**Visit to a builder of packing lines: hand-over for design**

They build lines for boxed and bagged dry goods and want a three-arm delta picking robot, hung over the belt, that also turns each piece. They would take 200 a year for their own catalogue.

**Work**
- 3 kg at most at the tool, gripper included; goods up to 200 mm square.
- Working circle 1,000 mm. The gripper's mounting face must work from 950 to 1,150 mm below their frame.
- On the usual 25/305/25 mm path: 130 cycles a minute with 1 kg, 100 with 3 kg. Half a turn either way within one transfer.
- Repeatability ±0.2 mm.

**What it meets**
- Frame plate 12 mm thick, eight M10 on a 155 mm circle, 100 mm cable hole.
- Gripper face ISO 9409-1-31.5-4-M5; air by 6 mm tube.
- Their cabinet: 200 V servo drives up to 1 kW an axis; four 9 mm cables with M23 plugs, 27 mm across, and a signal lead.

**Limits**
- Fixed body inside a 1,200 mm circle and 400 mm below the frame.
- 85 kg at most.
- Dry hall, 5 to 35 °C, IP20. No grease may drip on the goods.
- Body in their white and blue.

**When things go wrong**
- After a power cut at full speed with 3 kg, nothing may drop or break.
- After a collision, the line's own fitter has it picking again in 15 minutes, without new parts.
- Motors and electrics must be reachable with the robot hanging and its arms on.

**Cost**: €9,000 to build, without cabinet.

**Our means**: assembly hall, machining, sheet-metal and welding shops; outside suppliers for plastics, printing, castings, forgings, extrusions, springs, coatings, circuit boards and standard drive parts.

## Design

**What the belt asks of the arms**

1. **Loads.** I take 32 m/s² upward for the lift, so the tool sees 3 × (9.81 + 32) = 125 N. At 130 cycles a minute one transfer lasts 0.23 s.

2. **Linkage: 350 mm arms, 850 mm rods.** Shoulders sit 150 mm from the centre, wrists 62.5 mm. The hardest point is the lowest edge, opposite an arm. With the tool face 1,150 mm below the frame, shoulder and wrist are 1,095 mm apart there. Rods of 750 mm would leave 5 mm before arm and rod lie in line; 850 mm leaves 105 mm. Sideways lean reaches asin(500/850) = 36°, within the joints' 40°.

**Torque without slack**

3. **Shoulder drives.** A 1 kW servo gives 3.18 N m. Through 30:1 that is 95 N m, about 90 after losses, at 600°/s. I estimate 78 N m rms for 120 cycles with 3 kg at the low edge, and 91 for 150 with 1 kg; scaled with the square of the pace, that is about 68 at the required 130. A 750 W motor would give about 67 and have no reserve.

4. **Reducer.** One arcminute of backlash is 0.10 mm at the elbow, or ±0.05. An ordinary 5-arcminute unit gives ±0.25 and misses the repeatability. I choose a selected two-stage planetary; a strain-wave gear would also do, but works against the cost aim. The planetary's tapered rollers carry the arm directly. It is rated for 150 N m and 270 at peak, against the motor's 268.

5. **Turning motor on the platform.** A telescopic shaft from the base would have to stretch from 680 to 1,056 mm and bend 36° at its joints, above the goods. A 100 W servo with a 15:1 reducer costs about 0.75 kg of moving mass instead. It gives 4.5 N m, 13 at peak, and 1,200°/s. Goods of 0.02 kg m² turn 180° in about 0.18 s. A floating 6804 bearing below takes the tool's side load.

**Joints that let go and run dry**

6. **Sprung ball joints.** Fixed rod ends would break or bend something in a collision. Here half-cups in paired rods grip 20 mm balls from outside, and springs pull the pair together. The rod's force runs across the cup's opening, so the springs only have to keep it seated. Each stretches 16.4 mm at 2.36 N/mm: two give 77 N. Acetal liners on hardened stainless balls need no grease.

7. **Rods.** Carbon tube, 18 × 15 mm. I estimate 530 N at most in one rod; it buckles at π² × 130,000 × 2,668 / 850² = 4.7 kN. The springs sit 66 mm from the balls and bend it with 77 × 0.066 = 5.1 N m, which bows it 1.3 mm and costs 3% of its stiffness. The ball stud's 8.5 mm neck sees 530 × 11.6 / 60 = 102 MPa. The 6 mm relief at its thread is weaker; its fatigue under preload and 530 N × 24.5 mm = 13 N m has to be worked out.

8. **Upper arms.** Milled 7075, 50 mm wide, tapering from 47 mm deep at the axis to 22. Three bays are pocketed from below and closed by a bonded 1.5 mm lid against twist. The arm stays solid at 120 mm, where the buffers meet it: even the full 6.2 kN × 120 mm gives 61 MPa there.

**Stopping when the power goes**

9. **Brakes and buffers.** Each shoulder motor has a spring-applied brake. I estimate that up to 73 J is left for a buffer after a cut at full speed with 3 kg. An elastomer damper takes 82 J in 18 mm, so one stands at each end of the arm's -40° to +90°, about half a degree outside it. A button in the belly frees the brakes while the cabinet supplies 24 V.

**Hanging it all from eight studs**

10. **Base and neck.** The base is one grey-iron casting with beams 33 mm high over the brackets. Aluminium would be lighter, but 85 kg doesn't require it, and at 200 a year a pattern beats welding and straightening. A turned steel neck joins it to the frame; the studs stand 24 mm proud for plate, washer and nut. Three 22 mm aluminium brackets hang below and carry the drives.

**A body in two colours that opens from below**

11. **Skins.** Ten vacuum-formed 3 mm ABS skins make the hood: three white lobes, three blue channels with three noses, and a blue top. The colour is in the sheet. Injection moulds this large, for 200 robots a year, would work against the cost aim; forming tools are far cheaper. The arms pass through 61 mm slots, 5.5 mm clear on each side.

12. **Belly.** One round pan would be trapped by the forearms. Three panels slide out between them and a hatch closes the middle.

13. **Heat.** I estimate 390 W lost. Three 92 mm fans at 55 m³/h each together carry 55 W/K, so the air warms by 7 K.

**Cables past moving joints**

14. The cabinet's plugs pass the neck's 81 mm bore to a socket panel 90 mm under the base. From there one ten-core harness runs down an arm and a rod to the platform, and the air tube takes another arm. Each joint has a loose loop between clamps; the elbow's is 222 mm long for clamps at most 188 mm apart. A small board shares power among brakes and fans and keeps the encoders' cell.

**Making**
- Sand cast, then milled: base.
- Turned: neck, flange ring, ball studs, liners, spring bushes, bearing housing, tool flange.
- Milled: brackets, motor adapters, upper arms, stops, platform; sockets after turning.
- Vacuum formed and trimmed: hood skins, belly panels. Their tools need draft, so each lobe is drawn 18° above the horizontal.
- Laser-cut: connector plate, socket panel, arm lids, hatch.
- Printed in nylon: six posts and six cleats, whose faces follow the skins.
- Coiled from stainless wire: springs. Etched and populated: the circuit board.
- Bought: drives, rods, buffers, fans, connectors, pins, screws.

**Assembly and service**
1. Studs and ring onto the neck; neck and brackets onto the base, with stops.
2. Reducers, adapters, motors; tighten each clamp through the adapter's side hole.
3. Arms, with lids and ball studs.
4. Loom, socket panel and board, then the connector plate; it is lifted again when the cabinet's plugs go in.
5. Posts, then the hood, bonded to them.
6. Platform with its drive; rods, springs, harness.
7. Zero the arms with a gauge pin; belly panels and hatch last.

For service, hatch and panels come off with the linkage on. The hood lifts off only with the robot down.

**Check against the brief**
- Working circle and height: met; 1,000 mm, tool face 906 to 1,156 mm below the frame, for 950 to 1,150.
- Cycles: estimate 148 a minute with 1 kg at the low edge, 120 with 3 kg, from torque alone; to be tested with the speed cap that a power cut calls for.
- Half a turn: 0.18 s calculated; to be tested.
- Repeatability: ±0.05 mm at the elbow from backlash; to be tested at the tool.
- Frame, gripper, air and cabinet interfaces: met; M10 studs on 155 mm, 24 mm proud for 12 + 2 + 8.4; face 31.5-4-M5; 6 mm tube; 1 kW servos; 27 mm plugs in an 81 mm bore.
- Body: met; corners about 545 mm from the centre (limit 600), 341 mm deep to the brackets' lower ends (limit 400).
- Mass: estimate 75 kg; to be weighed.
- Temperature: 35 + 7 = 42 °C inside; the motors' rating there is to be confirmed, then tested.
- IP20: not met; the arms' slots admit the 12.5 mm test ball, so board and fans need covers of their own.
- No grease: open joints are dry, drives and tool bearing sealed; seals to be tested.
- White and blue: met.
- Power cut: not yet met. The buffers face 73 J against 82, to be tested, but nothing steers the arms while the brakes close, and the rods can strike the shell first. Before release the controller must cap the speed toward the shell, toward the joints' 40° of lean and toward the edge, past which the springs can hit the wrist motor, so that the brakes alone stop the arms short of all three; its speeds have to be worked out from the brakes' closing time and the moving mass, then tested, and may cost cycles near the top and the edge. The model doesn't have this speed cap yet. Whether the gripper keeps the goods depends on the cell's valve; the buyer must be asked.
- Collision: the forearms come off their balls; the 15 minutes are to be tested. That it needs no new parts isn't shown: harness and air tube may catch the platform, and their pull has to be worked out.
- Access: met from below for motors, sockets and board; the signal connector in the neck is reached from above, through the frame's cable hole.
- Cost: not costed. Formed skins, one casting and catalogue drives serve it.

**Weak spots still open**
- Only the controller keeps the rods off the shell. With brakes released, the platform must not be lifted more than about 80 mm above its position with level arms; the hatch needs a warning beside the button.
- A runaway at full speed with 3 kg, unbraked, bottoms the buffers; ball studs and reducer must then be checked. A longer buffer or a speed monitor is to be worked out.
- The reducer has almost no margin over the motor's peak, and its emergency ratings need the supplier's confirmation. The cycles take 150 N m at most, so the drives' torque must be capped.

design.py (build123d, millimetres) builds the pieces and their assembly, and ends with product, the parts list, where each made piece names the folder of its shop programs. Its other words: bodies: what moves as one, the first standing still; joins: how the copies of a body hold; joints: a tree, each at 0 in the pose drawn; loops: pins that close a linkage; couples: gears, screws, belts and cables; springs: their two ends; cables: drawn only; order: each copy with the way it comes from, and how far; show: about six seconds of the product at work; stands: false if it is held, hung or bolted down; mounted: what a wall, door or bench holds; yearly: how many are made in a year; spec: the ratings, loads, sizes and flows of such a product; drives: what moves each axis; tools: tool points with their payload. Part 1 of 3:

FILE: design.py
"""Four-axis delta picking robot, 1000 mm workspace, 3 kg."""
import math
from functools import cache

from build123d import *


# ---- Linkage. Heights count from the shoulder axes; a sector has x along its arm and y along its shoulder axis.
SECTORS = (300, 180, 60)
SHOULDER_R, ARM_LENGTH = 150, 350
ROD_LENGTH, PAIR, WRIST_R = 850, 99, 62.5
ROD_LEAN = math.degrees(math.asin((SHOULDER_R + ARM_LENGTH - WRIST_R) / ROD_LENGTH))
DROP = ROD_LENGTH * math.cos(math.radians(ROD_LEAN))
ARM_RANGE, OVERRUN = (-40, 90), 0.5
# The controller keeps every elbow open this far and its lean under 40, in a joint jog too: the rods then clear the shell by 13 and the springs their arm. Three arms rise together to -15, and the workspace needs 50
# It also keeps the platform within the workspace's diameter and at most 40 above its top, where the springs clear the wrist motor, its leads and the harness
ELBOW_LEAST = 45
SHOULDER_RATIO, WRIST_RATIO = 30, 15
WORK_D, WORK_TOP, WORK_HEIGHT = 1000, 680, 250  # of the lower balls, below the shoulders: it takes -29 to 85 degrees of the arms and 36 of lean

# ---- Shell. A lobe has an elliptical section; rows are y, the waist's x and the crown's z.
LOBE_ROWS = [(-520, 218, 100), (-440, 273, 129), (-270, 334, 154), (-40, 361, 171), (200, 377, 160), (380, 357, 141), (450, 329, 134)]
CROWN_X, WAIST_Z, WALL, BOND = 63, 12, 3, 0.2
HEM_Z = -52
LONG_EDGE, SHORT_EDGE = (-1138, -444, 1383), (1012, -980, 1547)  # arcs in plan: centre and radius
LOBE_DRAW, LOBE_ASKEW = 18, 45  # a lobe leaves its tool this far above the horizontal, and lies this far across the sheet
SLOT_WIDTH, SLOT_X, SLOT_END = 61, 234, 21  # the round end is foreshortened along the draw
DOME_TOP, DOME_R, COLLAR_D, LIP_WIDTH, LIP_HEIGHT = 166, 2400, 184, 5, 2
LAP = 11  # the channel's bonding flanges
VALLEY_AT, VALLEY_DEPTH, CHANNEL_WIDTH = 0.3, 5, 55
CHANNEL_FROM, CHANNEL_TO = 143.2, 119.2  # bearings from the short edge's centre
BELLY_ROWS = [(-44, 1.028), (-52, 0.998), (-68, 0.94), (-84, 0.872), (-97, 0.8), (-105, 0.73), (-108, 0.66)]  # z and share of the hem's outline
BELLY_Z, BELLY_GAP, BELLY_SLOT_X, BELLY_HOLE, BUTTON_D, BUTTON_HOLE = BELLY_ROWS[-1][0], 1.5, 64, 6, 16, 16.2
BELLY_TURN, HATCH_D, HATCH_GAP = 60, 300, 1  # a belly panel lies between each two arms, round a hatch
FAN_AT, FAN_SIZE, FAN_T, FAN_HOLES, FAN_BORE, GRILLE_SLOT, GRILLE_PITCH = (SHOULDER_R, 200), 92, 25, 82.5, 88, 7, 10  # a 92 mm fan under each motor
SPOT_FACE, SPOT_DEPTH, BELLY_WASHER, BELLY_WASHER_T = 11, 0.5, 15, 1.2
# Two cleats screw each panel's rim to the hem: its corner sags 0.1, gives 1 under 10 N and rings at 60 Hz.
CLEATS, CLEAT_BOSS, CLEAT_LIFT, CLEAT_HEM, CLEAT_REACH, CLEAT_WIDTH, CLEAT_T = ((324, 200), (296, -200)), 14, 0.15, 21, 46, 32, 9  # the flat boss stands so far off the hollow panel
HARNESS_WAY, STOP_NOTCH = (310, -42), (107, 56)  # the far corners of the notches for the harness and for the lower stop
POSTS, POST_D, POST_PAD, POST_SEAT, POST_Z = ((240, 86), (238, -108)), 18, 32, 18.5, 96  # each stands in a milled seat

# ---- Flange and neck
FLANGE_D, FLANGE_Z, RING_HEIGHT, RING_ROUND, RING_HOLE, RING_PRESS = 182, 192, 9, 4, 10.5, 0.08
STUDS, STUD_CIRCLE, STUD_PHASE, STUD_PROUD = 8, 155, 15, 24
STUD_LENGTH, STUD_END, STUD_HOLE = 35, 12, 20  # DIN 939: it seats on its thread's run-out, in a blind hole
BORE_D, SPIGOT_D, FLOOR_Z = 96, 102, 166
NECK_BORE, NECK_WAIST, NECK_FOOT, NECK_HEAD, NECK_PILOT, PILOT_DEPTH = 81, 120, 136, 156, 96, 4
NECK_DOWEL = (76, 37.5)  # radius and bearing
PLATE_D, PLATE_T, PLATE_SCREW_R, PLATE_SCREWS = BORE_D - 0.5, 3, 44, (90, 210, 330)
LEAD_BEARING, LEAD_Z, LEAD_HOLE, LEAD_PASS = 30, 187.5, 5.5, 6
SIGNAL_BASE, SIGNAL_TOP, HOOD_EAR = 18, 42, 2
GROMMET_AT, GROMMET_HOLE, GROMMET_THROAT, GROMMET_D, CABINET_CABLE = (9, 30), 12, 10, 16, 9  # the cabinet's four cables lie in notches: their plugs go down the neck with the plate lifted
AIR_INLET, AIR_HOLE, SIGNAL_HOLE = (34, 62), 10, 24

# ---- Base
BASE_Z, BASE_TOP, PAD, WEB_TOP, DRAFT = 85, 118, 3, 98, 2
BASE_OUTLINE = [(150, -108), (205, -134), (262, -134), (262, -84), (184, -62), (184, 27), (268, 27), (268, 110), (200, 110), (110, 105)]
HUB_D, BASE_BORE, STRIP = 186, 88, (60, 30, 244, 55)
BEAM = [(STRIP[0], -12), (155, STRIP[1]), (STRIP[2], STRIP[1]), STRIP[2:], (30, 84)]  # over each strip; it flares into the hub, and bears 35 MPa at the drive's peak torque
BASE_PILLAR, BASE_BOSS, CLAMP_HOLES, CLAMP_HOLE = (200, -88), 20, ((212, 94), (150, -30)), 7
RIBS, RIB, BASE_FILLET, ROOT_FILLET = (((45, -55), (216, -120)), ((172, 40), (172, -76))), 10, 8, 2
BOARD_SIZE, BOARD_HOLES, BOARD_T, BOARD_GAP = (100, 88), (88, 76), 1.6, 40
CELL_AT, CELL_PEGS, CELL_PEG = (-3, -12), ((-23.25, 6), (23.25, -6)), 2.64  # an AA holder, Keystone 2460
# The sockets stand on a panel under the base's bore. Straight plugs 27 across and 80 long go on and off in that bore, and a hand reaches their nuts from three sides.
PANEL_TURN, PANEL_DROP, PANEL_D, PANEL_T, PANEL_TAB, PANEL_PILLARS = 15, 90, 132, 3, 34, ((58, 0), (-58, 0), (0, -58))
INLET_PITCH, OUTLET_AT = 40, (0, 62)
INLET_THREAD, INLET_HEIGHT, INLET_FLANGE, INLET_FLANGE_T, INLET_CIRCLE, INLET_BACK, INLET_HOLE = 23, 22, 28, 3, 32, 10, 20.5  # M23 flange sockets
EARTH_AT = (56, 112.5)
BOARD_PLUGS = {"feed": (41, 0), "brake 1": (20, 35), "brake 2": (-41, 4), "brake 3": (14, -29), "battery": (-20, -29), "button": (-20, 35), "fan 1": (-9, -37), "fan 2": (-30, -37), "fan 3": (1, -37)}
LOOP_CLIP, LOOP_AWAY, HARNESS_D, CLIP_FOOT = (86, -60), 15, 6, 4  # a shoulder's loop starts on a pillar, turned so that it bows away from the arm

# ---- Shoulder drive. Its frame has x along the arm, y down and z along the axis, toward the motor.
BRACKET_Z, BRACKET_T, BRACKET_CHIN = 30, 22, 80
BRACKET_OUTLINE = [(-63, -BASE_Z), (84, -BASE_Z), (84, -10), (20, BRACKET_CHIN), (-44, BRACKET_CHIN), (-54, 149), (-82, 149), (-82, BRACKET_CHIN), (-63, 30)]  # its horn carries the lower stop
FOOT_SCREWS, FOOT_DOWELS = (-44, -14, 42, 74), (-29, 58)
REDUCER_PILOT, REDUCER_CIRCLE, REDUCER_FLANGE, REDUCER_FLANGE_T, REDUCER_BODY = 90, 109, 118, 8, 94  # flange-output planetary, 90 frame
OUTPUT_D, OUTPUT_CIRCLE, OUTPUT_SEAT, OUTPUT_DOWEL = 63, 50, 3, 22.5  # ISO 9409-1-50 circle
ADAPTER_Z, ADAPTER_T, ADAPTER_SIZE, ADAPTER_ROUND, ADAPTER_BORE, ADAPTER_CIRCLE, ADAPTER_GRIP = 108, 32, 110, 10, 56, 82, 15
GROOVE_D, GROOVE_WIDTH, GROOVE_DEPTH = 60, 4, 2.3  # for an O-ring 60 x 3
MOTOR_Z = ADAPTER_Z + ADAPTER_T
MOTOR_SIZE, MOTOR_PILOT, MOTOR_PILOT_T, MOTOR_CIRCLE, MOTOR_FLANGE_T, MOTOR_SHAFT = 100, 95, 3, 115, 10, 19  # 1 kW servo, 100 frame
CLAMP_Y, CLAMP_Z, POWER_Z, ENCODER_Z, PLUG_REACH, PLUG_TURN = -14, 122, 222, 291, 34, -30
LOOM_CLIP, LOOM_EYE = (-ADAPTER_SIZE / 2, 35, 114), 26
# The buffers take what the brakes leave when the power fails at full speed with 3 kg, and an arm that is still driven after its forearm has come off; it stops short of its slot's end.
# A runaway at full speed with the loaded platform still on bottoms them: ball studs and reducer are then checked.
BUFFER_D, BUFFER_END, BUFFER_LENGTH, BUFFER_FLOOR, BUFFER_ALONG = 43, 36, 38, 4, 120
STOP_Z, UPPER_BAR, UPPER_STEP, UPPER_SINK, LOWER_BAR, LOWER_FACE, LOWER_PITCH = -19, (55, 25), (7, 28), (18, 10), (20, 50), -60, 28  # two steel bars reach across the arm; the upper one is stepped onto the base's beam
ZERO_HOLE, ZERO_D = (62, 0), 6  # a gauge pin through arm and bracket sets the encoder's zero
PILLARS = ((9, BRACKET_CHIN, BRACKET_Z + BRACKET_T / 2), (22, ADAPTER_SIZE / 2, ADAPTER_Z + ADAPTER_T / 2), (-30, BRACKET_CHIN, BRACKET_Z + BRACKET_T / 2))  # two for a belly panel, one for the hatch
LIFT_HOLE = (-11, BRACKET_CHIN, BRACKET_Z + BRACKET_T / 2)  # M10, behind the hatch: the robot travels on three legs screwed in here, and is raised on them without its forearms

# ---- Upper arm
ARM_WIDTH, TIP_DEPTH, TIP_OVER, TIP_ROUND, ARM_BEVEL = 50, 22, 11, 8, 1
ROOT_DEPTH, ARM_HUB, ARM_BLEND, ARM_RECESS, ARM_RECESS_DEPTH = 47, 80, 20, 66, 27
FLUTE_FROM, FLUTE_TO, FLUTE_D, FLUTE_INSET = 60, 329, 4, 6  # two flutes along the drive's side
POCKET_FROM, POCKET_TO, POCKET_WIDTH, POCKET_R, ARM_SKIN = 142, 327, 39, 7, 3.5  # from below; the arm is solid where it meets its buffers
ARM_RIBS, ARM_RIB = (205, 266), 10
SIDE_CLIPS = ((80, 12), (126, 12))  # on the open side: they lead the harness past the lower buffer
LID_FROM, LID_LENGTH, LID_WIDTH, LID_T, LID_ROUND, LID_SCREWS = 88, 254, 47, 1.5, 3, (94, *ARM_RIBS, 334)  # a bonded lid closes the section against twist

# ---- Ball joints and forearm
BALL_D, BALL_NECK, COLLAR, COLLAR_T, BALL_THREAD, BALL_THREAD_LENGTH, BALL_FLATS = 20, 8.5, 16, 3, 8, 15, 13
BALL_REACH = (PAIR - ARM_WIDTH) / 2
SOCKET_D, SHANK_LENGTH, SOCKET_BLEND, RAMP_FROM, RAMP_TO, POLE_HOLE = 32, 73, 4, 23, 58, 4
LINER_D, BALL_PLAY, CUP_LIP, BALL_CROWN, RELIEF_R = 24, 0.05, 2, 9.8, 0.6  # the cup goes on past the ball's equator, so that the rod's force keeps off its rim
LINER_BACK, LINER_PEG, LINER_TOP = LINER_D - 0.02, POLE_HOLE + 0.08, 15  # its back is h8, so that the socket doesn't close the cup on the ball
ROD_D = 18
# The springs bend a rod with 5.1 Nm: it bows 1.3 mm, which costs 3% of its stiffness, and each spigot presses on its glue with 1.4 MPa.
ROD_BORE, SOCKET_SPIGOT, SPIGOT_BORE, SPIGOT_HOLLOW, GLUE_PLAY = 15, 40, 10, 34, 0.3
ROD_END = SHANK_LENGTH + 0.5  # a glue gap at each end: the jig sets the length from ball to ball
ROD_TIES = (160, 175, 300, 425, 550, 675, 690)  # from the upper ball; a pair ends each loop
PIN_AT, PIN_D, PIN_LENGTH, SPRING_OFFSET = 66, 4, 45, 16
PIN_INSET = 4  # toward the other rod: a rod that spins stretches its springs, and they turn it back
BUSH_D, BUSH_WIDTH, BUSH_GROOVE, BUSH_GROOVE_WIDTH, BUSH_PLAY = 9, 7, 6.7, 3, 0.1
BUSH_FOOT = ROD_D / 2 + 0.2 - SPRING_OFFSET
CLIP_AT, CLIP_D, CLIP_GROOVE, CLIP_T = SPRING_OFFSET + BUSH_WIDTH / 2 + 0.2, 7, 3.2, 0.6  # DIN 6799 3.2
SPRING_D, SPRING_WIRE, SPRING_COILS, SPRING_FREE = 10, 1.6, 41, 83  # two seat each ball with 77 N
SPRING_EYE = (SPRING_D - SPRING_WIRE) / 2
SPRING_SPAN = PAIR - 2 * PIN_INSET
SPRING_LENGTH = SPRING_SPAN + 2 * SPRING_EYE

# ---- Platform and wrist. Heights count from the lower balls.
PLATFORM_D, PLATFORM_T, LUG, LUG_BEVEL = 92, 8, 16, 3
SMALL_FRAME, SMALL_CIRCLE, SMALL_PILOT, WRIST_PILOT, WRIST_MOTOR_Z, WRIST_CAP_Z, WRIST_TOP = 40, 46, 30, 26, 48, 135, 158  # 100 W servo, 40 frame
WRIST_LEADS, WRIST_LEAD_D, WRIST_OUTLET = ((-7, 79), (0, 141)), 4, -31  # motor and encoder: the outlet's side and height
PLUG_SIZE, PLUG_SIDE, PLUG_Z, PLUG_LENGTH, PLUG_TAIL = (8.5, 12), 14, 29, 26, 6  # the leads are folded back and their plugs tied to the motor's foot: straight, they lie in the sweep of rods and springs
PLUG_TIES, TIE_WIDTH, TIE_T = (40.5, 50.5), 2.5, 0.8
WRIST_CLAMP, WRIST_HUB, WRIST_ACCESS = (8, 28), 26, 7  # the clamp screw's x and z, its hub, and the two holes that reach it
CORNER_POCKET, WRIST_SEAM = 25, 125  # the flange's screws go into their pockets from the side, and a stub key has 21 over their heads
HOUSING_D, HOUSING_T, HOUSING_BODY, HOUSING_CIRCLE, HOUSING_END, HOUSING_BORE, HOUSING_THREAD, HEAD_ROOM = 68, 5, 42, 60, -21, 29, 6.7, 4.5
BEARING_Z, BEARING_D, BEARING_WIDTH, BEARING_FLOAT = -13, 32, 7, 0.5  # a 6804 takes the tool's side load and floats; the reducer's bearings take the thrust
WRIST_SHAFT, TOOL_HUB, TOOL_SHOULDER, END_WASHER, KEY, KEYWAY_TO = 10, 20, 22, 2.5, 3, 6.4  # DIN 6885 key
TOOL_D, TOOL_Z, TOOL_T, TOOL_RECESS, TOOL_RECESS_DEPTH, TOOL_CIRCLE, TOOL_PIN = 40, -34, 12, 20, 9, 31.5, 5  # ISO 9409-1-31.5-4-M5: rim 40 h8, recess 20 H7, pin hole 5 H7
AIR_OUTLET, AIR_PORT = (40, SECTORS[2]), 15

CLEARANCE = {3: 3.4, 4: 4.5, 5: 5.5, 6: 6.6, 8: 9, 10: 11}
PITCH = {3: 0.5, 4: 0.7, 5: 0.8, 6: 1, 8: 1.25, 10: 1.5, 12: 1.75}
LEAD_IN, SLIP, PRESS, BEARING_FIT = 0.5, 0.04, 0.02, 0.01
UP, DOWN = (Align.CENTER, Align.CENTER, Align.MIN), (Align.CENTER, Align.CENTER, Align.MAX)


def polar(r, angle):
    return r * math.cos(math.radians(angle)), r * math.sin(math.radians(angle))


def on_circle(d, count, start=0):
    return [polar(d / 2, start + 360 * k / count) for k in range(count)]


def turned(point, angle):
    x, y = polar(math.hypot(*point[:2]), math.degrees(math.atan2(point[1], point[0])) + angle)
    return (x, y, *point[2:])


def thrice(points):
    return [turned(p, a) for a in (0, 120, 240) for p in points]


def span(a, b, steps):
    return [a + (b - a) * k / steps for k in range(steps + 1)]


def solve(f, a, b):
    """Where f changes its sign between a and b."""
    low = f(a) > 0
    for _ in range(26):
        m = (a + b) / 2
        a, b = (m, b) if (f(m) > 0) == low else (a, m)
    return m


def rounds(points, d, z0, z1, mode=Mode.SUBTRACT):
    """Round holes or bosses along z, in the part that is being built."""
    with Locations(*[(x, y, min(z0, z1)) for x, y in points]):
        Cylinder(d / 2, abs(z1 - z0), align=UP, mode=mode)


def bores(places, d, depth, lead=0.0):
    """Holes from each place along its -z, with a lead-in chamfer."""
    with Locations(*places):
        Cylinder(d / 2, depth, align=DOWN, mode=Mode.SUBTRACT)
        if lead:
            Cone(d / 2, d / 2 + lead, lead, align=DOWN, mode=Mode.SUBTRACT)


def facing(point, way):
    return Location(Plane(point, z_dir=way))


def from_top(points, z):
    return [Pos(x, y, z) for x, y in points]


def from_below(points, z):
    return [Pos(x, y, z) * Rot(180, 0, 0) for x, y in points]


def half_section(*points):
    """A section through the z axis, from diameters and heights."""
    return Plane.XZ * Face(Wire.make_polygon([(d / 2, z) for d, z in points]))


MIDDLE = [(0, 0)]
NECK_SCREWS = on_circle(STUD_CIRCLE, STUDS, STUD_PHASE)
PLATE_SCREW_PLACES = [polar(PLATE_SCREW_R, a) for a in PLATE_SCREWS]
FOOT_Y = BRACKET_Z + BRACKET_T / 2
INLETS = on_circle(INLET_PITCH * math.sqrt(2), 4, 45)[::-1]  # shoulder 1, shoulder 2, shoulder 3 with the wrist, and the encoders
INLET_SCREWS = [(x + u, y + v) for x, y in (*INLETS, OUTLET_AT) for u, v in on_circle(INLET_CIRCLE, 4, 45)]
BOARD_SCREWS = [(sx * BOARD_HOLES[0] / 2, sy * BOARD_HOLES[1] / 2) for sx in (1, -1) for sy in (1, -1)]
REDUCER_SCREWS, OUTPUT_SCREWS = on_circle(REDUCER_CIRCLE, 8, 22.5), on_circle(OUTPUT_CIRCLE, 8)
ADAPTER_SCREWS, MOTOR_SCREWS, SMALL_SCREWS = on_circle(ADAPTER_CIRCLE, 4), on_circle(MOTOR_CIRCLE, 4, 45), on_circle(SMALL_CIRCLE, 4, 45)
HOUSING_SCREWS = on_circle(HOUSING_CIRCLE, 4)
ARM_DOWEL = polar(OUTPUT_CIRCLE / 2, OUTPUT_DOWEL)
OUTPUT_Z, REDUCER_Z = ARM_WIDTH / 2 - OUTPUT_SEAT, BRACKET_Z + BRACKET_T


# ---------------------------------------------------------------- shell
ROW_SCALES = [1 / math.prod(a[0] - b[0] for b in LOBE_ROWS if b is not a) for a in LOBE_ROWS]


@cache
def lobe_row(y):
    """Half width and half height of a lobe's section, on one smooth curve through the rows."""
    gaps = [y - row[0] or 1e-9 for row in LOBE_ROWS]
    shares = [math.prod(gaps) / gap * scale for gap, scale in zip(gaps, ROW_SCALES)]
    return sum(s * row[1] for s, row in zip(shares, LOBE_ROWS)) - CROWN_X, sum(s * row[2] for s, row in zip(shares, LOBE_ROWS)) - WAIST_Z


def skin(y, angle, depth=0):
    """A point of the section at y, so far above the waist, and so deep under the outside."""
    def outside(y, t):
        wide, high = lobe_row(y)
        return Vector(CROWN_X + wide * math.cos(t), y, WAIST_Z + high * math.sin(t))
    t = math.radians(angle)
    p = outside(y, t)
    n = (outside(y + 0.01, t) - p).cross(outside(y, t + 1e-4) - p).normalized()
    return p - Vector(n.X, 0, n.Z) * (depth / (1 - n.Y ** 2))


def under_lobe(x, y, z):
    """How far a point lies inside the lobe's wall and its bond line."""
    def level(x, y, z):
        wide, high = lobe_row(y)
        return math.hypot(max(x - CROWN_X, -30) / wide, (z - WAIST_Z) / high)
    f = level(x, y, z)
    return (1 - f) / max(math.hypot(level(x + 0.1, y, z) - f, level(x, y + 0.1, z) - f, level(x, y, z + 0.1) - f) * 10, 1e-6) - WALL - BOND


def dome(r):
    """The underside of the top cover."""
    return DOME_TOP - DOME_R + math.sqrt(DOME_R ** 2 - r * r)


def beyond(point, arc):
    x, y = tuple(point)[:2]
    return math.hypot(x - arc[0], y - arc[1]) - arc[2]


def hem(y):
    return skin(y, solve(lambda t: skin(y, t, WALL).Z - HEM_Z, -70, 0), WALL)


@cache
def lobe_edges():
    """The long edge, the hem and the short edge, on the inside of the wall."""
    along = lambda y: skin(y, solve(lambda t: beyond(skin(y, t, WALL), LONG_EDGE), 0, 100), WALL)
    tip = lambda t: skin(solve(lambda y: beyond(skin(y, t, WALL), LONG_EDGE), -520, -330), t, WALL)
    short = lambda t: skin(solve(lambda y: beyond(skin(y, t, WALL), SHORT_EDGE), 200, 450), t, WALL)
    corner_y = solve(lambda y: beyond(along(y), SHORT_EDGE), 200, 270)
    corner = solve(lambda t: beyond(skin(corner_y, t, WALL), LONG_EDGE), 0, 100)
    tip_end, short_end = solve(lambda t: tip(t).Z - HEM_Z, -38, 0), solve(lambda t: short(t).Z - HEM_Z, -50, 0)
    long_edge = [along(y) for y in span(corner_y, -400, 14)] + [tip(t) for t in span(32, tip_end, 10)]
    short_edge = [short(short_end), *(short(t) for t in span(short_end, corner, 16)[1:-1]), long_edge[0]]
    return long_edge, [long_edge[-1], *(hem(y) for y in span(long_edge[-1].Y, short_edge[0].Y, 16)[1:-1]), short_edge[0]], short_edge


def curve(points):
    return Edge.make_spline(points, parameters=list(range(len(points))))


def wall_section(outer, inner):
    return Face(Wire([curve(outer), Edge.make_line(outer[-1], inner[-1]), curve(inner), Edge.make_line(inner[0], outer[0])]))


LOBE_PLANE = Plane(Rot(0, 90 - LOBE_DRAW, 0))
LOBE_FRAME = Plane(LOBE_PLANE.location * Rot(0, 0, -LOBE_ASKEW))
LOBE_ANGLES = span(-50, 100, 15)


@cache
def lobe_trim():
    """A lobe's outline, seen along its draw."""
    slot_end = LOBE_PLANE.to_local_coords(skin(0, solve(lambda t: skin(0, t).X - SLOT_X, 0, 90))).X
    with BuildSketch() as trim:
        with BuildLine():
            for edge in lobe_edges():
                Spline([(p.X, p.Y) for p in map(LOBE_PLANE.to_local_coords, edge)])
        make_face()
        with Locations((slot_end + SLOT_END, 0)):
            Ellipse(SLOT_END, SLOT_WIDTH / 2, mode=Mode.SUBTRACT)
            Rectangle(400, SLOT_WIDTH, align=(Align.MIN, Align.CENTER), mode=Mode.SUBTRACT)
    return trim.sketch.rotate(Axis.Z, LOBE_ASKEW)


def make_lobe():
    """A lobe as it lies on its forming tool."""
    sections = [wall_section(*([LOBE_FRAME.to_local_coords(skin(y, t, depth)) for t in LOBE_ANGLES] for depth in (0, WALL))) for y in span(-510, 440, 19)]
    trim = lobe_trim()
    with BuildPart() as lobe:
        loft(sections)
        extrude(trim, amount=450, dir=(0, 0, 1), mode=Mode.INTERSECT)
    return lobe.part


NEXT_EDGE = (*turned(LONG_EDGE[:2], 120), LONG_EDGE[2])


def channel_plane(bearing, roll=0):
    """Across the channel: x from the short edge toward the next lobe, y outward. Round the nose it rolls about x."""
    x, y = polar(SHORT_EDGE[2], bearing)
    across = Vector(*polar(1, bearing))
    outward = Vector(0, 0, 1) * math.cos(math.radians(roll)) + Vector(*polar(1, bearing - 90)) * math.sin(math.radians(roll))
    return Plane((SHORT_EDGE[0] + x, SHORT_EDGE[1] + y, WAIST_Z), x_dir=across, z_dir=across.cross(outward))


@cache
def channel_line(bearing, roll, lap):
    """The channel's face in that plane: flange, steep side, valley, gentle side, flange."""
    plane = channel_plane(bearing, roll)
    axes = list(zip(plane.origin, plane.x_dir, plane.y_dir))
    at = lambda u, v: [o + u * a + v * b for o, a, b in axes]

    def own(u):
        under_top = dome(math.hypot(*at(u, 0)[:2])) - BOND - WAIST_Z
        share = min(max((at(0, 0)[0] - 10) / 50, 0), 1)
        return under_top if not share else under_top + share * (solve(lambda v: under_lobe(*at(u, v)), 0, 200) - under_top)
    other = lambda u: solve(lambda v: under_lobe(*turned(at(u, v), -120)), 0, 200)
    width = solve(lambda u: beyond(at(u, other(u)), NEXT_EDGE), -5, 62)
    edge = max(width, 10)
    foot = min(own(0), other(edge)) - VALLEY_DEPTH * (width / CHANNEL_WIDTH) ** 2
    share = min(width / 30, 1)
    valley = Vector(VALLEY_AT * edge, foot * share + (1 - share) * (own(0) + VALLEY_AT * (other(edge) - own(0))))
    corners = [Vector(-5, own(-5)), Vector(1, own(1)), valley, Vector(edge, other(edge)), Vector(edge + 3, other(edge + 3))]
    first, second = corners[1] + (valley - corners[1]) * 0.3, corners[3] + (valley - corners[3]) * 0.2
    blend = lambda a, b, c: [a * (1 - t) ** 2 + b * (2 * t * (1 - t)) + c * t * t for t in span(0, 1, 4)]
    into, out = valley + (corners[1] - valley) * 0.4, valley + (corners[3] - valley) * 0.4
    return [*(Vector(u, own(u)) for u in span(-lap, -5, 3)[:-1]), *blend(corners[0], corners[1], first), (first + into) / 2, *blend(into, valley, out),
            (out + second) / 2, *blend(second, corners[3], corners[4]), *(Vector(u, other(u)) for u in span(edge + 3, width + lap + (edge - width), 3)[1:])]


def channel_wall(bearing, roll=0, lap=LAP + 3):
    """The points of its face and of its back, one wall apart."""
    plane, line = channel_plane(bearing, roll), channel_line(bearing, roll, lap)
    step = (bearing, roll + 0.5) if roll else (bearing + 0.02, 0)
    face, ahead = [plane.from_local_coords(p) for p in line], [channel_plane(*step).from_local_coords(p) for p in channel_line(*step, lap)]
    back = []
    for k, p in enumerate(face):
        tangent = (face[min(k + 1, len(face) - 1)] - p).normalized() + (p - face[max(k - 1, 0)]).normalized() if 0 < k < len(face) - 1 else face[min(k + 1, len(face) - 1)] - face[max(k - 1, 0)]
        normal = plane.z_dir.cross(tangent).normalized()
        back.append(p - normal * (WALL / abs(tangent.cross(ahead[k] - p).normalized().dot(normal))))
    return face, back


@cache
def channel_trim():
    with BuildSketch() as trim:
        Polygon(SHORT_EDGE[:2], *(Vector(SHORT_EDGE[:2]) + polar(2000, a) for a in (CHANNEL_TO, CHANNEL_FROM)), align=None)
        with Locations(SHORT_EDGE[:2]):
            Circle(SHORT_EDGE[2] - LAP, mode=Mode.SUBTRACT)
        with Locations(NEXT_EDGE[:2]):
            Circle(NEXT_EDGE[2] + LAP, mode=Mode.INTERSECT)
    return trim.sketch


CHANNEL_STATIONS = span(CHANNEL_FROM + 0.3, CHANNEL_TO - 0.15, 24)


def make_channel():
    sections, trim = [wall_section(*channel_wall(a)) for a in CHANNEL_STATIONS], channel_trim()
    with BuildPart() as channel:
        loft(sections)
        extrude(trim, amount=200, dir=(0, 0, 1), mode=Mode.INTERSECT)
    return channel.part


NOSE_PLANE = channel_plane(CHANNEL_TO - 0.01)
NOSE_SIDES = (1 - LAP, CHANNEL_WIDTH + LAP + 1)


def make_nose():
    """The end of a channel, which wraps round the corner of the shell."""
    sections = [wall_section(*channel_wall(CHANNEL_TO - 0.01, roll, LAP + 6)) for roll in span(-6, 186, 17)]
    with BuildPart() as nose:
        loft(sections)
        with BuildSketch(NOSE_PLANE):
            with Locations((NOSE_SIDES[0], HEM_Z - WAIST_Z)):
                Rectangle(NOSE_SIDES[1] - NOSE_SIDES[0], 200, align=(Align.MIN, Align.MIN))
        extrude(amount=100, mode=Mode.INTERSECT)
    return nose.part


@cache
def top_trim():
    with BuildSketch() as trim:
        Circle(300)
        for x, y in thrice([SHORT_EDGE[:2]]):
            with Locations((x, y)):
                Circle(SHORT_EDGE[2], mode=Mode.INTERSECT)
        for x, y in thrice([LONG_EDGE[:2]]):
            with Locations((x, y)):
                Circle(LONG_EDGE[2] - 0.5, mode=Mode.INTERSECT)
        Circle(COLLAR_D / 2, mode=Mode.SUBTRACT)
    return trim.sketch


def top_section(lift, floor):
    """The dome with its raised lip, lifted so far off the underside, closed at a floor."""
    lip, reach = COLLAR_D / 2 + LIP_WIDTH + lift / 4, 330
    with BuildSketch(Plane.XZ) as section:
        with BuildLine():
            top = dome(COLLAR_D / 2) + LIP_HEIGHT + lift
            Polyline((reach, dome(reach) + lift), (reach + 2, floor), (0, floor), (0, top), (lip - 2, top), (lip + 2, dome(lip + 2) + lift))
            ThreePointArc((lip + 2, dome(lip + 2) + lift), (200, dome(200) + lift), (reach, dome(reach) + lift))
        make_face()
    return section.sketch


def make_top_cover():
    outer, inner, trim = top_section(WALL, 130), top_section(0, 120), top_trim()
    with BuildPart() as cover:
        revolve(outer)
        revolve(inner, mode=Mode.SUBTRACT)
        extrude(trim, amount=200, dir=(0, 0, 1), mode=Mode.INTERSECT)
    return cover.part


@cache
def belly_body(lift):
    """The dish of the belly; lifted by a wall, the room in it."""
    edge = lobe_edges()[1]
    corner = (edge[-1] + Vector(turned(tuple(edge[0]), 120))) * 0.5
    rim = thrice([(p.X, p.Y) for p in (*(hem(y) for y in (-385, -300, -170, 0, 170, 290, 362)), corner)])
    rim = [Vector(p) for p in rim]
    line = Edge.make_spline(rim, periodic=True)
    outward = [line.tangent_at(p).cross(Vector(0, 0, 1)) for p in rim]
    rows = []
    for k, (z, share) in enumerate(BELLY_ROWS):
        a, b = BELLY_ROWS[max(k - 1, 0)], BELLY_ROWS[min(k + 1, len(BELLY_ROWS) - 1)]
        inset = [lift * math.tan(math.atan((a[0] - b[0]) / (a[1] - b[1]) / p.dot(n)) / 2) for p, n in zip(rim, outward)]
        rows.append(Wire([Edge.make_spline([p * share - n * d + Vector(0, 0, z + lift) for p, n, d in zip(rim, outward, inset)], periodic=True)]))
    return Solid.make_loft(rows)


PILLAR_PLACES = [(SHOULDER_R + x, z) for x, _, z in PILLARS]
BELLY_SCREWS, HATCH_SCREWS = [*(turned(p, -BELLY_TURN) for p in PILLAR_PLACES[:2]), turned(BASE_PILLAR, BELLY_TURN)], thrice(PILLAR_PLACES[2:])
FAN_CORNERS = on_circle(FAN_HOLES * math.sqrt(2), 4, 45)
on_belly = lambda x, y: turned((FAN_AT[0] + x, FAN_AT[1] + y), -BELLY_TURN)
FAN_SCREWS = [on_belly(*p) for p in FAN_CORNERS]
GRILLE = [[on_belly(way * math.sqrt((FAN_BORE - GRILLE_SLOT) ** 2 / 4 - y * y), y) for way in (-1, 1)] for y in span(-3.5 * GRILLE_PITCH, 3.5 * GRILLE_PITCH, 7)]


@cache
def belly_trim():
    """The wedge between two arms' slots, outside the hatch."""
    apex = Vector(SLOT_WIDTH / 2 / math.sin(math.radians(BELLY_TURN)), 0)
    with BuildSketch() as trim:
        Polygon(apex, *(apex + polar(700, a) for a in (-BELLY_TURN, 0, BELLY_TURN)), align=None)
        Circle(HATCH_D / 2 + HATCH_GAP, mode=Mode.SUBTRACT)
        RectangleRounded(2 * HARNESS_WAY[0], -2 * HARNESS_WAY[1], 10, rotation=BELLY_TURN, mode=Mode.SUBTRACT)
    return trim.sketch


@cache
def cleat_seat(k):
    """Where a cleat lies on the belly's inside: z into the shell, x up the slope toward the hem."""
    point, outward = belly_body(WALL).find_intersection_points(Axis((*CLEATS[k], BELLY_Z), (0, 0, 1)))[0]
    return Plane(point - outward * CLEAT_LIFT, x_dir=Vector(0, 0, 1) - outward * outward.Z, z_dir=-outward).location


def rim_screws():
    """A panel's outside under the near cleat of its own lobe and the far cleat of the next, z outward."""
    return [Rot(0, 0, turn) * cleat_seat(k) * from_below(MIDDLE, -WALL - CLEAT_LIFT)[0] for k, turn in enumerate((-BELLY_TURN, BELLY_TURN))]


def make_belly():
    """A third of the underside, with a fan's grille."""
    outer, inner, trim = belly_body(0).rotate(Axis.Z, -BELLY_TURN), belly_body(WALL).rotate(Axis.Z, -BELLY_TURN), belly_trim()
    with BuildPart() as belly:
        add(outer)
        with Locations((0, 0, HEM_Z - BELLY_GAP)):
            Box(1200, 1200, 100, align=UP, mode=Mode.SUBTRACT)
        add(inner, mode=Mode.SUBTRACT)
        extrude(trim, amount=5 - BELLY_Z, dir=(0, 0, -1), mode=Mode.INTERSECT)
        with BuildSketch():
            for ends in GRILLE:
                SlotArc(Edge.make_line(*ends), GRILLE_SLOT)
        extrude(amount=5 - BELLY_Z, dir=(0, 0, -1), mode=Mode.SUBTRACT)
        for places, hole, spot_face in ((from_below(BELLY_SCREWS, BELLY_Z) + rim_screws(), BELLY_HOLE, BELLY_WASHER + 1), (from_below(FAN_SCREWS, BELLY_Z), CLEARANCE[4], SPOT_FACE)):
            bores([p * Pos(0, 0, 1) for p in places], hole, WALL + 2)
            bores([p * Pos(0, 0, 1) for p in places], spot_face, SPOT_DEPTH + 1)
    return belly.part


@cache
def hatch_outline():
    (x, y), side = STOP_NOTCH, HARNESS_WAY[1]
    notch = [(BELLY_SLOT_X, side), (HATCH_D, side), (HATCH_D, SLOT_WIDTH / 2), (x, SLOT_WIDTH / 2), (x, y), (BELLY_SLOT_X, y)]
    with BuildSketch() as outline:
        Circle(HATCH_D / 2)
        for a in (0, 120, 240):
            Polygon(*(turned(p, a) for p in notch), align=None, mode=Mode.SUBTRACT)
        fillet(outline.vertices(), 3)
    return outline.sketch


def make_hatch():
    """Under the board, its cell and its plugs; it carries the release button."""
    outline = hatch_outline()
    with BuildPart() as hatch:
        extrude(outline, amount=WALL, dir=(0, 0, 1))
        rounds(HATCH_SCREWS, BELLY_HOLE, 0, WALL)
        rounds(MIDDLE, BUTTON_HOLE, 0, WALL)
    return hatch.part


def make_post(x, y):
    """Is screwed into its seat on an ear of the base; the hood is then lowered onto its pad and bonded."""
    height = lambda u, v, depth: solve(lambda z: under_lobe(x + u, y + v, z) - depth, WAIST_Z, 200) - POST_Z
    grid = span(-POST_PAD / 2 - 2, POST_PAD / 2 + 2, 4)
    pad = [wall_section(*([Vector(u, v, height(u, v, depth)) for u in grid] for depth in (0, 4))) for v in grid]
    above = [wall_section(*([Vector(u, v, height(u, v, 2) + rise) for u in grid] for rise in (0, 40))) for v in grid]
    with BuildPart() as post:
        Cylinder(POST_D / 2, height(0, 0, 0) + 10, align=UP)
        chamfer(post.edges().sort_by(Axis.Z)[0], LEAD_IN)
        loft(above, mode=Mode.SUBTRACT)
        loft(pad)
        Cylinder(POST_PAD / 2, 80, align=UP, mode=Mode.INTERSECT)
        bores(from_below(MIDDLE, 0), 6, 12)
    return post.part


def make_near_post():
    return make_post(*POSTS[0])


def make_far_post():
    return make_post(*POSTS[1])


def make_cleat(k):
    """A wedge that is bonded inside a lobe and reaches over the hem; the belly is screwed to its boss."""
    seat, r = Plane(cleat_seat(k)), CLEAT_BOSS / 2 + 2
    height = lambda u, v: solve(lambda w: under_lobe(*seat.from_local_coords((u, v, w))), -30, 40)
    lobe = [wall_section(*([Vector(u, v, height(u, v) - sink) for u in span(r, CLEAT_REACH + 2, 5)] for sink in (0, 30))) for v in span(-CLEAT_WIDTH / 2 - 2, CLEAT_WIDTH / 2 + 2, 4)]
    with BuildPart() as cleat:
        with BuildSketch() as plan:
            Polygon((-r, -r), (2 * r, -CLEAT_WIDTH / 2), (CLEAT_REACH, -CLEAT_WIDTH / 2), (CLEAT_REACH, CLEAT_WIDTH / 2), (2 * r, CLEAT_WIDTH / 2), (-r, r), align=None)
            fillet(plan.vertices(), 5)
        extrude(amount=CLEAT_T, both=True)
        with Locations((CLEAT_HEM, 0, 2)):
            Box(CLEAT_REACH, CLEAT_WIDTH, 2 * CLEAT_T, align=(Align.MAX, Align.CENTER, Align.MAX), mode=Mode.SUBTRACT)
        loft(lobe, mode=Mode.SUBTRACT)
        Cone(CLEAT_BOSS / 2 - 2, CLEAT_BOSS / 2, 2, align=UP)
        rounds(MIDDLE, 6, 0, CLEAT_T)
    return cleat.part


def make_near_cleat():
    return make_cleat(0)


def make_far_cleat():
    return make_cleat(1)


# ---------------------------------------------------------------- flange, neck and base
RING_Z = FLANGE_Z - RING_HEIGHT
LEAD_WAY = (*polar(1, LEAD_BEARING), 0)


def make_flange_ring():
    with BuildPart() as ring:
        with Locations((0, 0, RING_Z)):
            Cylinder(FLANGE_D / 2, RING_HEIGHT, align=UP)
        fillet(ring.edges().sort_by(Axis.Z)[-1], RING_ROUND)
        bores(from_top(MIDDLE, FLANGE_Z) + from_below(MIDDLE, RING_Z), SPIGOT_D, RING_HEIGHT, LEAD_IN)
        rounds(NECK_SCREWS, RING_HOLE, RING_Z, FLANGE_Z)
        bores([facing((*polar(FLANGE_D / 2 + 1, LEAD_BEARING), LEAD_Z), LEAD_WAY)], LEAD_HOLE, FLANGE_D / 2)
    return ring.part


def neck_outline():
    """Diameters and heights, from the foot's bore round the outside and back down the bore."""
    foot, top, spigot, ledge, c = BASE_TOP - PILOT_DEPTH + 0.5, FLANGE_Z - 0.5, SPIGOT_D + RING_PRESS, FLOOR_Z - PLATE_T, LEAD_IN
    return [(NECK_BORE + 2, foot), (NECK_PILOT - SLIP - 2 * c, foot), (NECK_PILOT - SLIP, foot + c), (NECK_PILOT - SLIP, BASE_TOP), (FLANGE_D - 2, BASE_TOP), (FLANGE_D, BASE_TOP + 1),
            (FLANGE_D, NECK_FOOT), (NECK_WAIST, NECK_FOOT), (NECK_WAIST, NECK_HEAD), (FLANGE_D, NECK_HEAD), (FLANGE_D, RING_Z - 1), (FLANGE_D - 2, RING_Z),
            (spigot, RING_Z), (spigot, top - c), (spigot - 2 * c, top), (BORE_D + 2 * c, top), (BORE_D, top - c), (BORE_D, ledge), (NECK_BORE, ledge), (NECK_BORE, foot + 1)]


def make_neck():
    section = half_section(*neck_outline())
    with BuildPart() as neck:
        revolve(section)
        bores(from_top(NECK_SCREWS, RING_Z), 10, STUD_HOLE)
        bores(from_below(NECK_SCREWS, BASE_TOP), 10, NECK_FOOT - BASE_TOP)
        bores(from_below([polar(*NECK_DOWEL)], BASE_TOP), 8 - PRESS, 14, LEAD_IN)
        bores(from_top(PLATE_SCREW_PLACES, FLOOR_Z - PLATE_T), 4, 11)
        bores([facing((*polar(SPIGOT_D / 2 + 1, LEAD_BEARING), LEAD_Z), LEAD_WAY)], LEAD_PASS, 10)
    return neck.part


HOOD_SCREWS = on_circle(SMALL_CIRCLE, 4, LEAD_BEARING + 45)
GROMMETS = [Rot(0, 0, LEAD_BEARING + a) * Pos(side * GROMMET_AT[0], GROMMET_AT[1]) for a in (0, 180) for side in (1, -1)]


@cache
def plate_outline():
    with BuildSketch() as outline:
        Circle(PLATE_D / 2)
        with Locations(*GROMMETS):
            Circle(GROMMET_HOLE / 2, mode=Mode.SUBTRACT)
            Rectangle(GROMMET_THROAT, PLATE_D, align=(Align.CENTER, Align.MIN), mode=Mode.SUBTRACT)
    return outline.sketch


def make_connector_plate():
    outline = plate_outline()
    with BuildPart() as plate:
        extrude(outline, amount=PLATE_T, dir=(0, 0, 1))
        rounds(MIDDLE, SIGNAL_HOLE, 0, PLATE_T)
        rounds(PLATE_SCREW_PLACES, CLEARANCE[4], 0, PLATE_T)
        rounds([polar(*AIR_INLET)], AIR_HOLE, 0, PLATE_T)  # M10 x 1
        rounds(HOOD_SCREWS, 3, 0, PLATE_T)
    return plate.part


@cache
def panel_outline():
    with BuildSketch() as outline:
        Circle(PANEL_D / 2)
        Rectangle(PANEL_TAB, OUTLET_AT[1] + PANEL_TAB / 2, align=(Align.CENTER, Align.MIN))
        fillet(outline.vertices().filter_by(lambda v: v.Y > PANEL_D / 4), 6)
    return outline.sketch


def make_socket_panel():
    """Carries the four inlets and the wrist's outlet, and the board under them."""
    outline = panel_outline()
    with BuildPart() as panel:
        extrude(outline, amount=PANEL_T, dir=(0, 0, 1))
        rounds([*INLETS, OUTLET_AT], INLET_HOLE, 0, PANEL_T)
        rounds(PANEL_PILLARS, CLEARANCE[5], 0, PANEL_T)
        rounds(INLET_SCREWS + BOARD_SCREWS, 3, 0, PANEL_T)
    return panel.part


def is_corner(part, edge):
    a, b = (f.normal_at(edge.center()) for f in part.faces() if any(edge.is_same(e) for e in f.edges()))
    return a.get_angle(b) > 10


def base_casting(stock=0):
    """A web with ears and a ribbed rim, a hub with three beams above it and pads below; stock is left on the pads for machining."""
    parting, rim = BASE_Z + PAD, BASE_TOP - PAD
    x0, y0, x1, y1 = STRIP
    with BuildSketch(Plane.XY.offset(parting)) as web:
        Polygon(*thrice(BASE_OUTLINE), align=None)
        fillet(web.vertices(), BASE_FILLET)
    with BuildSketch() as beams:
        Circle(HUB_D / 2)
        for a in (0, 120, 240):
            Polygon(*(turned(p, a) for p in BEAM), align=None)
        fillet(beams.vertices(), BASE_FILLET)
    with BuildSketch() as pads:
        Circle(HUB_D / 2)
        with PolarLocations(0, 3):
            with Locations(((x0 + x1) / 2, (y0 + y1) / 2)):
                RectangleRounded(x1 - x0, y1 - y0, BASE_FILLET)
        corners = thrice([(math.sqrt(HUB_D ** 2 / 4 - y * y), y) for y in (y0, y1)])
        fillet([pads.vertices().sort_by_distance(corner)[0] for corner in corners], BASE_FILLET)
        with Locations(*thrice([BASE_PILLAR])):
            Circle(BASE_BOSS / 2)
    with BuildPart() as casting:
        extrude(web.sketch, amount=WEB_TOP - parting, taper=DRAFT)
        extrude(beams.sketch.moved(Pos(0, 0, parting)), amount=BASE_TOP + stock - parting, taper=DRAFT)
        extrude(pads.sketch.moved(Pos(0, 0, parting)), amount=-PAD - stock, taper=DRAFT)
        for a in (0, 120, 240):
            for start, end in RIBS:
                with BuildSketch(Plane.XY.offset(WEB_TOP - 1)):
                    SlotArc(Edge.make_line(turned(start, a), turned(end, a)), RIB)
                extrude(amount=rim - WEB_TOP + 1, dir=(0, 0, 1), taper=DRAFT)
        fillet(casting.edges().filter_by(lambda e: abs(e.bounding_box().min.Z - WEB_TOP) < 0.01 and abs(e.bounding_box().max.Z - rim) < 0.01 and is_corner(casting.part, e)), 3)
        flanks = casting.faces().filter_by(lambda f: WEB_TOP + 2 < f.center().Z < rim - 0.1)
        fillet([e for f in flanks for e in f.edges() if abs(e.center().Z - WEB_TOP) < 0.01], ROOT_FILLET)
        underside = casting.faces().filter_by(Plane.XY).filter_by(lambda f: abs(f.center().Z - parting) < 0.01)[0]
        fillet([e for wire in underside.inner_wires() for e in wire.edges()], ROOT_FILLET)
        with Locations((0, 0, parting)):
            Cone(BASE_BORE / 2, BASE_BORE / 2 + 1.5, 40, align=UP, mode=Mode.SUBTRACT)
            Cone(BASE_BORE / 2 + 0.75, BASE_BORE / 2, 20, align=DOWN, mode=Mode.SUBTRACT)
    return casting.part


BASE_NECK_SCREWS, BASE_NECK_DOWEL = [turned(p, -SECTORS[2]) for p in NECK_SCREWS], polar(NECK_DOWEL[0], NECK_DOWEL[1] - SECTORS[2])
BASE_FOOT_SCREWS, BASE_DOWELS = (thrice([(SHOULDER_R + x, FOOT_Y) for x in xs]) for xs in (FOOT_SCREWS, FOOT_DOWELS))
HUB_THREADS = [polar(*EARTH_AT), *(turned(p, PANEL_TURN - SECTORS[2]) for p in PANEL_PILLARS)]


def make_base():
    casting = base_casting()
    with BuildPart() as base:
        add(casting)
        bores(from_top(MIDDLE, BASE_TOP), NECK_PILOT, PILOT_DEPTH, LEAD_IN)
        rounds(BASE_NECK_SCREWS + BASE_FOOT_SCREWS, CLEARANCE[10], BASE_Z, BASE_TOP)
        bores(from_below(BASE_DOWELS, BASE_Z), 8 + SLIP, BASE_TOP - BASE_Z, LEAD_IN)
        bores(from_top([BASE_NECK_DOWEL], BASE_TOP), 8 + SLIP, BASE_TOP - BASE_Z, LEAD_IN)
        rounds(thrice(POSTS), CLEARANCE[5], BASE_Z, WEB_TOP)
        rounds(thrice(POSTS), POST_SEAT, POST_Z, WEB_TOP)
        rounds(thrice(CLAMP_HOLES), CLAMP_HOLE, BASE_Z, WEB_TOP)
        rounds(thrice([LOOP_CLIP, BASE_PILLAR]), 5, BASE_Z, WEB_TOP)
        bores(from_below(HUB_THREADS, BASE_Z), 5, 13)
    return base.part


def make_brake_board():
    with BuildPart() as board:
        with BuildSketch():
            RectangleRounded(*BOARD_SIZE, 3)
            with Locations(*BOARD_SCREWS):
                Circle(1.6, mode=Mode.SUBTRACT)
            with Locations(CELL_AT), Locations(*CELL_PEGS):
                Circle(CELL_PEG / 2, mode=Mode.SUBTRACT)
        extrude(amount=BOARD_T)
    return board.part


# ---------------------------------------------------------------- shoulder
def arm_half_depth(x):
    return (ROOT_DEPTH + (TIP_DEPTH - ROOT_DEPTH) * x / ARM_LENGTH) / 2


ARM_TAPER = math.degrees(math.atan((ROOT_DEPTH - TIP_DEPTH) / 2 / ARM_LENGTH))
# The buffers' seats, z toward the arm. The upper one lies square to the arm's back where they meet.
UPPER_SEAT = Rot(0, 0, ARM_RANGE[0] - OVERRUN) * Pos(BUFFER_ALONG, -arm_half_depth(BUFFER_ALONG)) * Rot(0, 0, ARM_TAPER) * Pos(0, -BUFFER_LENGTH) * Rot(-90, 0, 0)
LOWER_SEAT = facing((LOWER_FACE, BUFFER_ALONG, 0), (1, 0, 0))
UPPER_MIDDLE, UPPER_TOP, UPPER_END = sum(FOOT_SCREWS[2:]) / 2, UPPER_STEP[0] - BASE_TOP - UPPER_BAR[1], STRIP[3]

UPPER_SCREWS = [facing((x, UPPER_TOP, FOOT_Y), (0, -1, 0)) for x in FOOT_SCREWS[2:]]
LOWER_MIDDLE = (LOWER_FACE - LOWER_BAR[0] / 2, BUFFER_ALONG)
LOWER_SCREWS = [(LOWER_MIDDLE[0], BUFFER_ALONG + side * LOWER_PITCH / 2) for side in (1, -1)]


@cache
def bracket_outline():
    with BuildSketch() as outline:
        Polygon(*BRACKET_OUTLINE, align=None)
        fillet(outline.vertices().filter_by(lambda v: v.Y > -BASE_Z + 1), 10)
    return outline.sketch


def make_bracket():
    outline = bracket_outline().moved(Pos(0, 0, BRACKET_Z))
    with BuildPart() as bracket:
        extrude(outline, amount=BRACKET_T, dir=(0, 0, 1))
        bores(from_top(MIDDLE, REDUCER_Z), REDUCER_PILOT, BRACKET_T, 1)
        rounds(REDUCER_SCREWS, 5, BRACKET_Z, REDUCER_Z)
        rounds(LOWER_SCREWS, 10, BRACKET_Z, REDUCER_Z)
        rounds([ZERO_HOLE], ZERO_D, BRACKET_Z, REDUCER_Z)
        bores([facing((x, -BASE_Z, FOOT_Y), (0, -1, 0)) for x in FOOT_SCREWS], 10, 24)
        bores([facing((x, -BASE_Z, FOOT_Y), (0, -1, 0)) for x in FOOT_DOWELS], 8 - PRESS, 13, LEAD_IN)
        bores([facing(p, (0, 1, 0)) for p in PILLARS[::2]], 5, 11)
        bores([facing(LIFT_HOLE, (0, 1, 0))], 10, 20)
    return bracket.part


def make_upper_stop():
    """Lies on the base's beam, under two of the bracket's screws."""
    with BuildPart() as stop:
        with Locations((UPPER_MIDDLE, UPPER_TOP, STOP_Z)):
            Box(*UPPER_BAR, UPPER_END - STOP_Z, align=(Align.CENTER, Align.MIN, Align.MIN))
        with Locations((UPPER_MIDDLE, -BASE_TOP, UPPER_STEP[1])):
            Box(*UPPER_BAR, UPPER_END, align=(Align.CENTER, Align.MIN, Align.MIN), mode=Mode.SUBTRACT)
        with Locations(UPPER_SEAT):
            Box(2 * UPPER_BAR[0], 2 * UPPER_STEP[1], UPPER_BAR[0], align=UP, mode=Mode.SUBTRACT)
        bores([UPPER_SEAT], 8, UPPER_BAR[1])
        bores(UPPER_SCREWS, CLEARANCE[10], UPPER_BAR[1])
        bores(UPPER_SCREWS, *UPPER_SINK)
    return stop.part


def make_lower_stop():
    """Stands on the bracket's horn."""
    with BuildPart() as stop:
        with Locations((*LOWER_MIDDLE, STOP_Z)):
            Box(*LOWER_BAR, BRACKET_Z - STOP_Z, align=UP)
        rounds(LOWER_SCREWS, CLEARANCE[10], STOP_Z, BRACKET_Z)
        bores([LOWER_SEAT], 8, LOWER_BAR[0])
    return stop.part


def make_motor_adapter():
    floor = MOTOR_Z - MOTOR_PILOT_T - 0.1
    with BuildPart() as adapter:
        with BuildSketch(Plane.XY.offset(ADAPTER_Z)):
            RectangleRounded(ADAPTER_SIZE, ADAPTER_SIZE, ADAPTER_ROUND)
        extrude(amount=ADAPTER_T)
        bores(from_below(MIDDLE, ADAPTER_Z), ADAPTER_BORE, ADAPTER_T, LEAD_IN)
        bores(from_top(MIDDLE, MOTOR_Z), MOTOR_PILOT, MOTOR_Z - floor, LEAD_IN)
        with BuildSketch(Plane.XY.offset(floor)):
            Circle(GROOVE_D / 2 + GROOVE_WIDTH)
            Circle(GROOVE_D / 2, mode=Mode.SUBTRACT)
        extrude(amount=-GROOVE_DEPTH, mode=Mode.SUBTRACT)
        rounds(ADAPTER_SCREWS, CLEARANCE[5], ADAPTER_Z, MOTOR_Z)
        rounds(ADAPTER_SCREWS, 10, ADAPTER_Z + ADAPTER_GRIP, MOTOR_Z)
        bores(from_top(MOTOR_SCREWS, MOTOR_Z), 8, 20)
        bores([facing((ADAPTER_SIZE / 2, CLAMP_Y, CLAMP_Z), (1, 0, 0))], 12, ADAPTER_SIZE / 2 - 14)
        bores([facing(PILLARS[1], (0, 1, 0)), facing(LOOM_CLIP, (-1, 0, 0))], 5, 11)
    return adapter.part


@cache
def arm_outline():
    end = ARM_LENGTH + TIP_OVER
    with BuildSketch() as outline:
        Polygon((0, -ROOT_DEPTH / 2), (end, -arm_half_depth(end)), (end, arm_half_depth(end)), (0, ROOT_DEPTH / 2), align=None)
        fillet(outline.vertices().group_by(Axis.X)[-1], TIP_ROUND)
        Circle(ARM_HUB / 2)
        fillet(outline.vertices().filter_by(lambda v: 0 < v.X < ARM_HUB / 2 and abs(v.Y) > 1), ARM_BLEND)
    return outline.sketch


def arm_pockets():
    """From, to and floor of the bays between the ribs."""
    ends = [POCKET_FROM, *(x + way * ARM_RIB / 2 for x in ARM_RIBS for way in (-1, 1)), POCKET_TO]
    return [(a, b, ARM_SKIN - arm_half_depth(b)) for a, b in zip(ends[::2], ends[1::2])]


LID = Pos(LID_FROM, arm_half_depth(LID_FROM), 0) * Rot(0, 0, -ARM_TAPER) * Rot(-90, 0, 0)  # on the arm's underside
LID_HOLES = [(x - LID_FROM, 0) for x in LID_SCREWS]
FLUTES = [[(x, way * (arm_half_depth(x) - FLUTE_INSET)) for x in (FLUTE_FROM, FLUTE_TO)] for way in (1, -1)]


def make_upper_arm():
    side, outline = ARM_WIDTH / 2, arm_outline()
    with BuildPart() as arm:
        extrude(outline, amount=side, both=True)
        chamfer(arm.edges().group_by(Axis.Z)[0] + arm.edges().group_by(Axis.Z)[-1], ARM_BEVEL)
        for x0, x1, floor in arm_pockets():
            with BuildSketch(Plane.XZ.offset(-floor)):
                with Locations(((x0 + x1) / 2, 0)):
                    RectangleRounded(x1 - x0, POCKET_WIDTH, POCKET_R)
            extrude(amount=-ARM_HUB, mode=Mode.SUBTRACT)
        with BuildSketch(Plane.XY.offset(side)):
            for ends in FLUTES:
                SlotArc(Edge.make_line(*ends), FLUTE_D)
        extrude(amount=-FLUTE_D / 2, mode=Mode.SUBTRACT)
        bores(from_top(MIDDLE, side), OUTPUT_D, OUTPUT_SEAT, LEAD_IN)
        bores(from_below(MIDDLE, -side), ARM_RECESS, ARM_RECESS_DEPTH)
        rounds(OUTPUT_SCREWS, CLEARANCE[6], -side, side)
        rounds([ARM_DOWEL], 5 - PRESS, -side, side)
        rounds([ZERO_HOLE], ZERO_D, -side, side)
        rounds([(ARM_LENGTH, 0)], BALL_THREAD, -side, side)
        bores([LID * p for p in from_top(LID_HOLES, 0)], 5, 10)
        bores(from_below(SIDE_CLIPS, -side), 5, 11)
    return arm.part


def make_arm_lid():
    with BuildPart() as lid:
        with BuildSketch():
            RectangleRounded(LID_LENGTH, LID_WIDTH, LID_ROUND, align=(Align.MIN, Align.CENTER))
            with Locations(*LID_HOLES):
                Circle(CLEARANCE[5] / 2, mode=Mode.SUBTRACT)
        extrude(amount=LID_T)
    return lid.part


# ---------------------------------------------------------------- forearm
NECK_Z = -math.sqrt(BALL_D ** 2 - BALL_NECK ** 2) / 2


def ball_stud_section(stock=0):
    """The ball's centre is the origin; stock is left on the ball for grinding."""
    r, end, relief = BALL_D / 2 + stock, -BALL_REACH - BALL_THREAD_LENGTH, BALL_THREAD / 2 - 1
    neck, crown = (BALL_NECK / 2, -math.sqrt(r * r - BALL_NECK ** 2 / 4)), (math.sqrt(r * r - BALL_CROWN ** 2), BALL_CROWN)
    with BuildSketch(Plane.XZ) as section:
        with BuildLine():
            ThreePointArc(crown, (r, 0), neck)
            Polyline(neck, (BALL_NECK / 2, NECK_Z - 2.5), (COLLAR / 2, COLLAR_T - BALL_REACH), (COLLAR / 2, -BALL_REACH), (relief, -BALL_REACH), (relief, -BALL_REACH - 3),
                     (BALL_THREAD / 2, -BALL_REACH - 3), (BALL_THREAD / 2, end + 1), (relief, end), (0, end), (0, BALL_CROWN), crown)
        make_face()
        fillet(section.vertices().sort_by_distance(neck)[0], 1.6)
        fillet([section.vertices().sort_by_distance((relief, -BALL_REACH - z))[0] for z in (0, 3)], RELIEF_R)
    return section.sketch


def make_ball_stud():
    section = ball_stud_section()
    with BuildPart() as stud:
        revolve(section)
        with Locations((BALL_FLATS / 2 + 5, 0, -BALL_REACH), (-BALL_FLATS / 2 - 5, 0, -BALL_REACH)):
            Box(10, COLLAR, 10, align=UP, mode=Mode.SUBTRACT)  # spanner flats
    return stud.part


def socket_section():
    r, end, spigot = SOCKET_D / 2, -SHANK_LENGTH - SOCKET_SPIGOT, (ROD_BORE - GLUE_PLAY) / 2
    root = (ROD_D / 2, -math.sqrt(r * r - ROD_D ** 2 / 4))
    with BuildSketch(Plane.XZ) as section:
        with BuildLine():
            ThreePointArc((0, r), (r, 0), root)
            Polyline(root, (ROD_D / 2, -SHANK_LENGTH), (spigot, -SHANK_LENGTH), (spigot, end + 1), (spigot - 1, end),
                     (SPIGOT_BORE / 2, end), (SPIGOT_BORE / 2, end + SPIGOT_HOLLOW), (0, end + SPIGOT_HOLLOW + 0.3 * SPIGOT_BORE), (0, r))
        make_face()
        fillet(section.vertices().sort_by_distance(root)[0], SOCKET_BLEND)
    return section.sketch


SOCKET_CUT = [(CUP_LIP, SOCKET_D), (CUP_LIP, -RAMP_FROM), (ROD_D / 2, -RAMP_TO), (SOCKET_D, -RAMP_TO), (SOCKET_D, SOCKET_D)]  # y and z


def make_socket():
    """Half a ball's cup on a shank; it opens toward +y."""
    section = socket_section()
    with BuildPart() as socket:
        revolve(section, axis=Axis.Z)
        with BuildSketch(Plane.YZ):
            Polygon(*SOCKET_CUT, align=None)
        extrude(amount=SOCKET_D, both=True, mode=Mode.SUBTRACT)
        Sphere(LINER_D / 2, rotation=(90, 0, 0), mode=Mode.SUBTRACT)
        bores([facing((0, CUP_LIP, 0), (0, 1, 0))], LINER_D, CUP_LIP)
        bores([facing((0, 0, 0), (0, 1, 0))], POLE_HOLE, SOCKET_D)
        bores([facing((ROD_D, PIN_INSET, -PIN_AT), (1, 0, 0))], PIN_D - PRESS, 2 * ROD_D)
    return socket.part
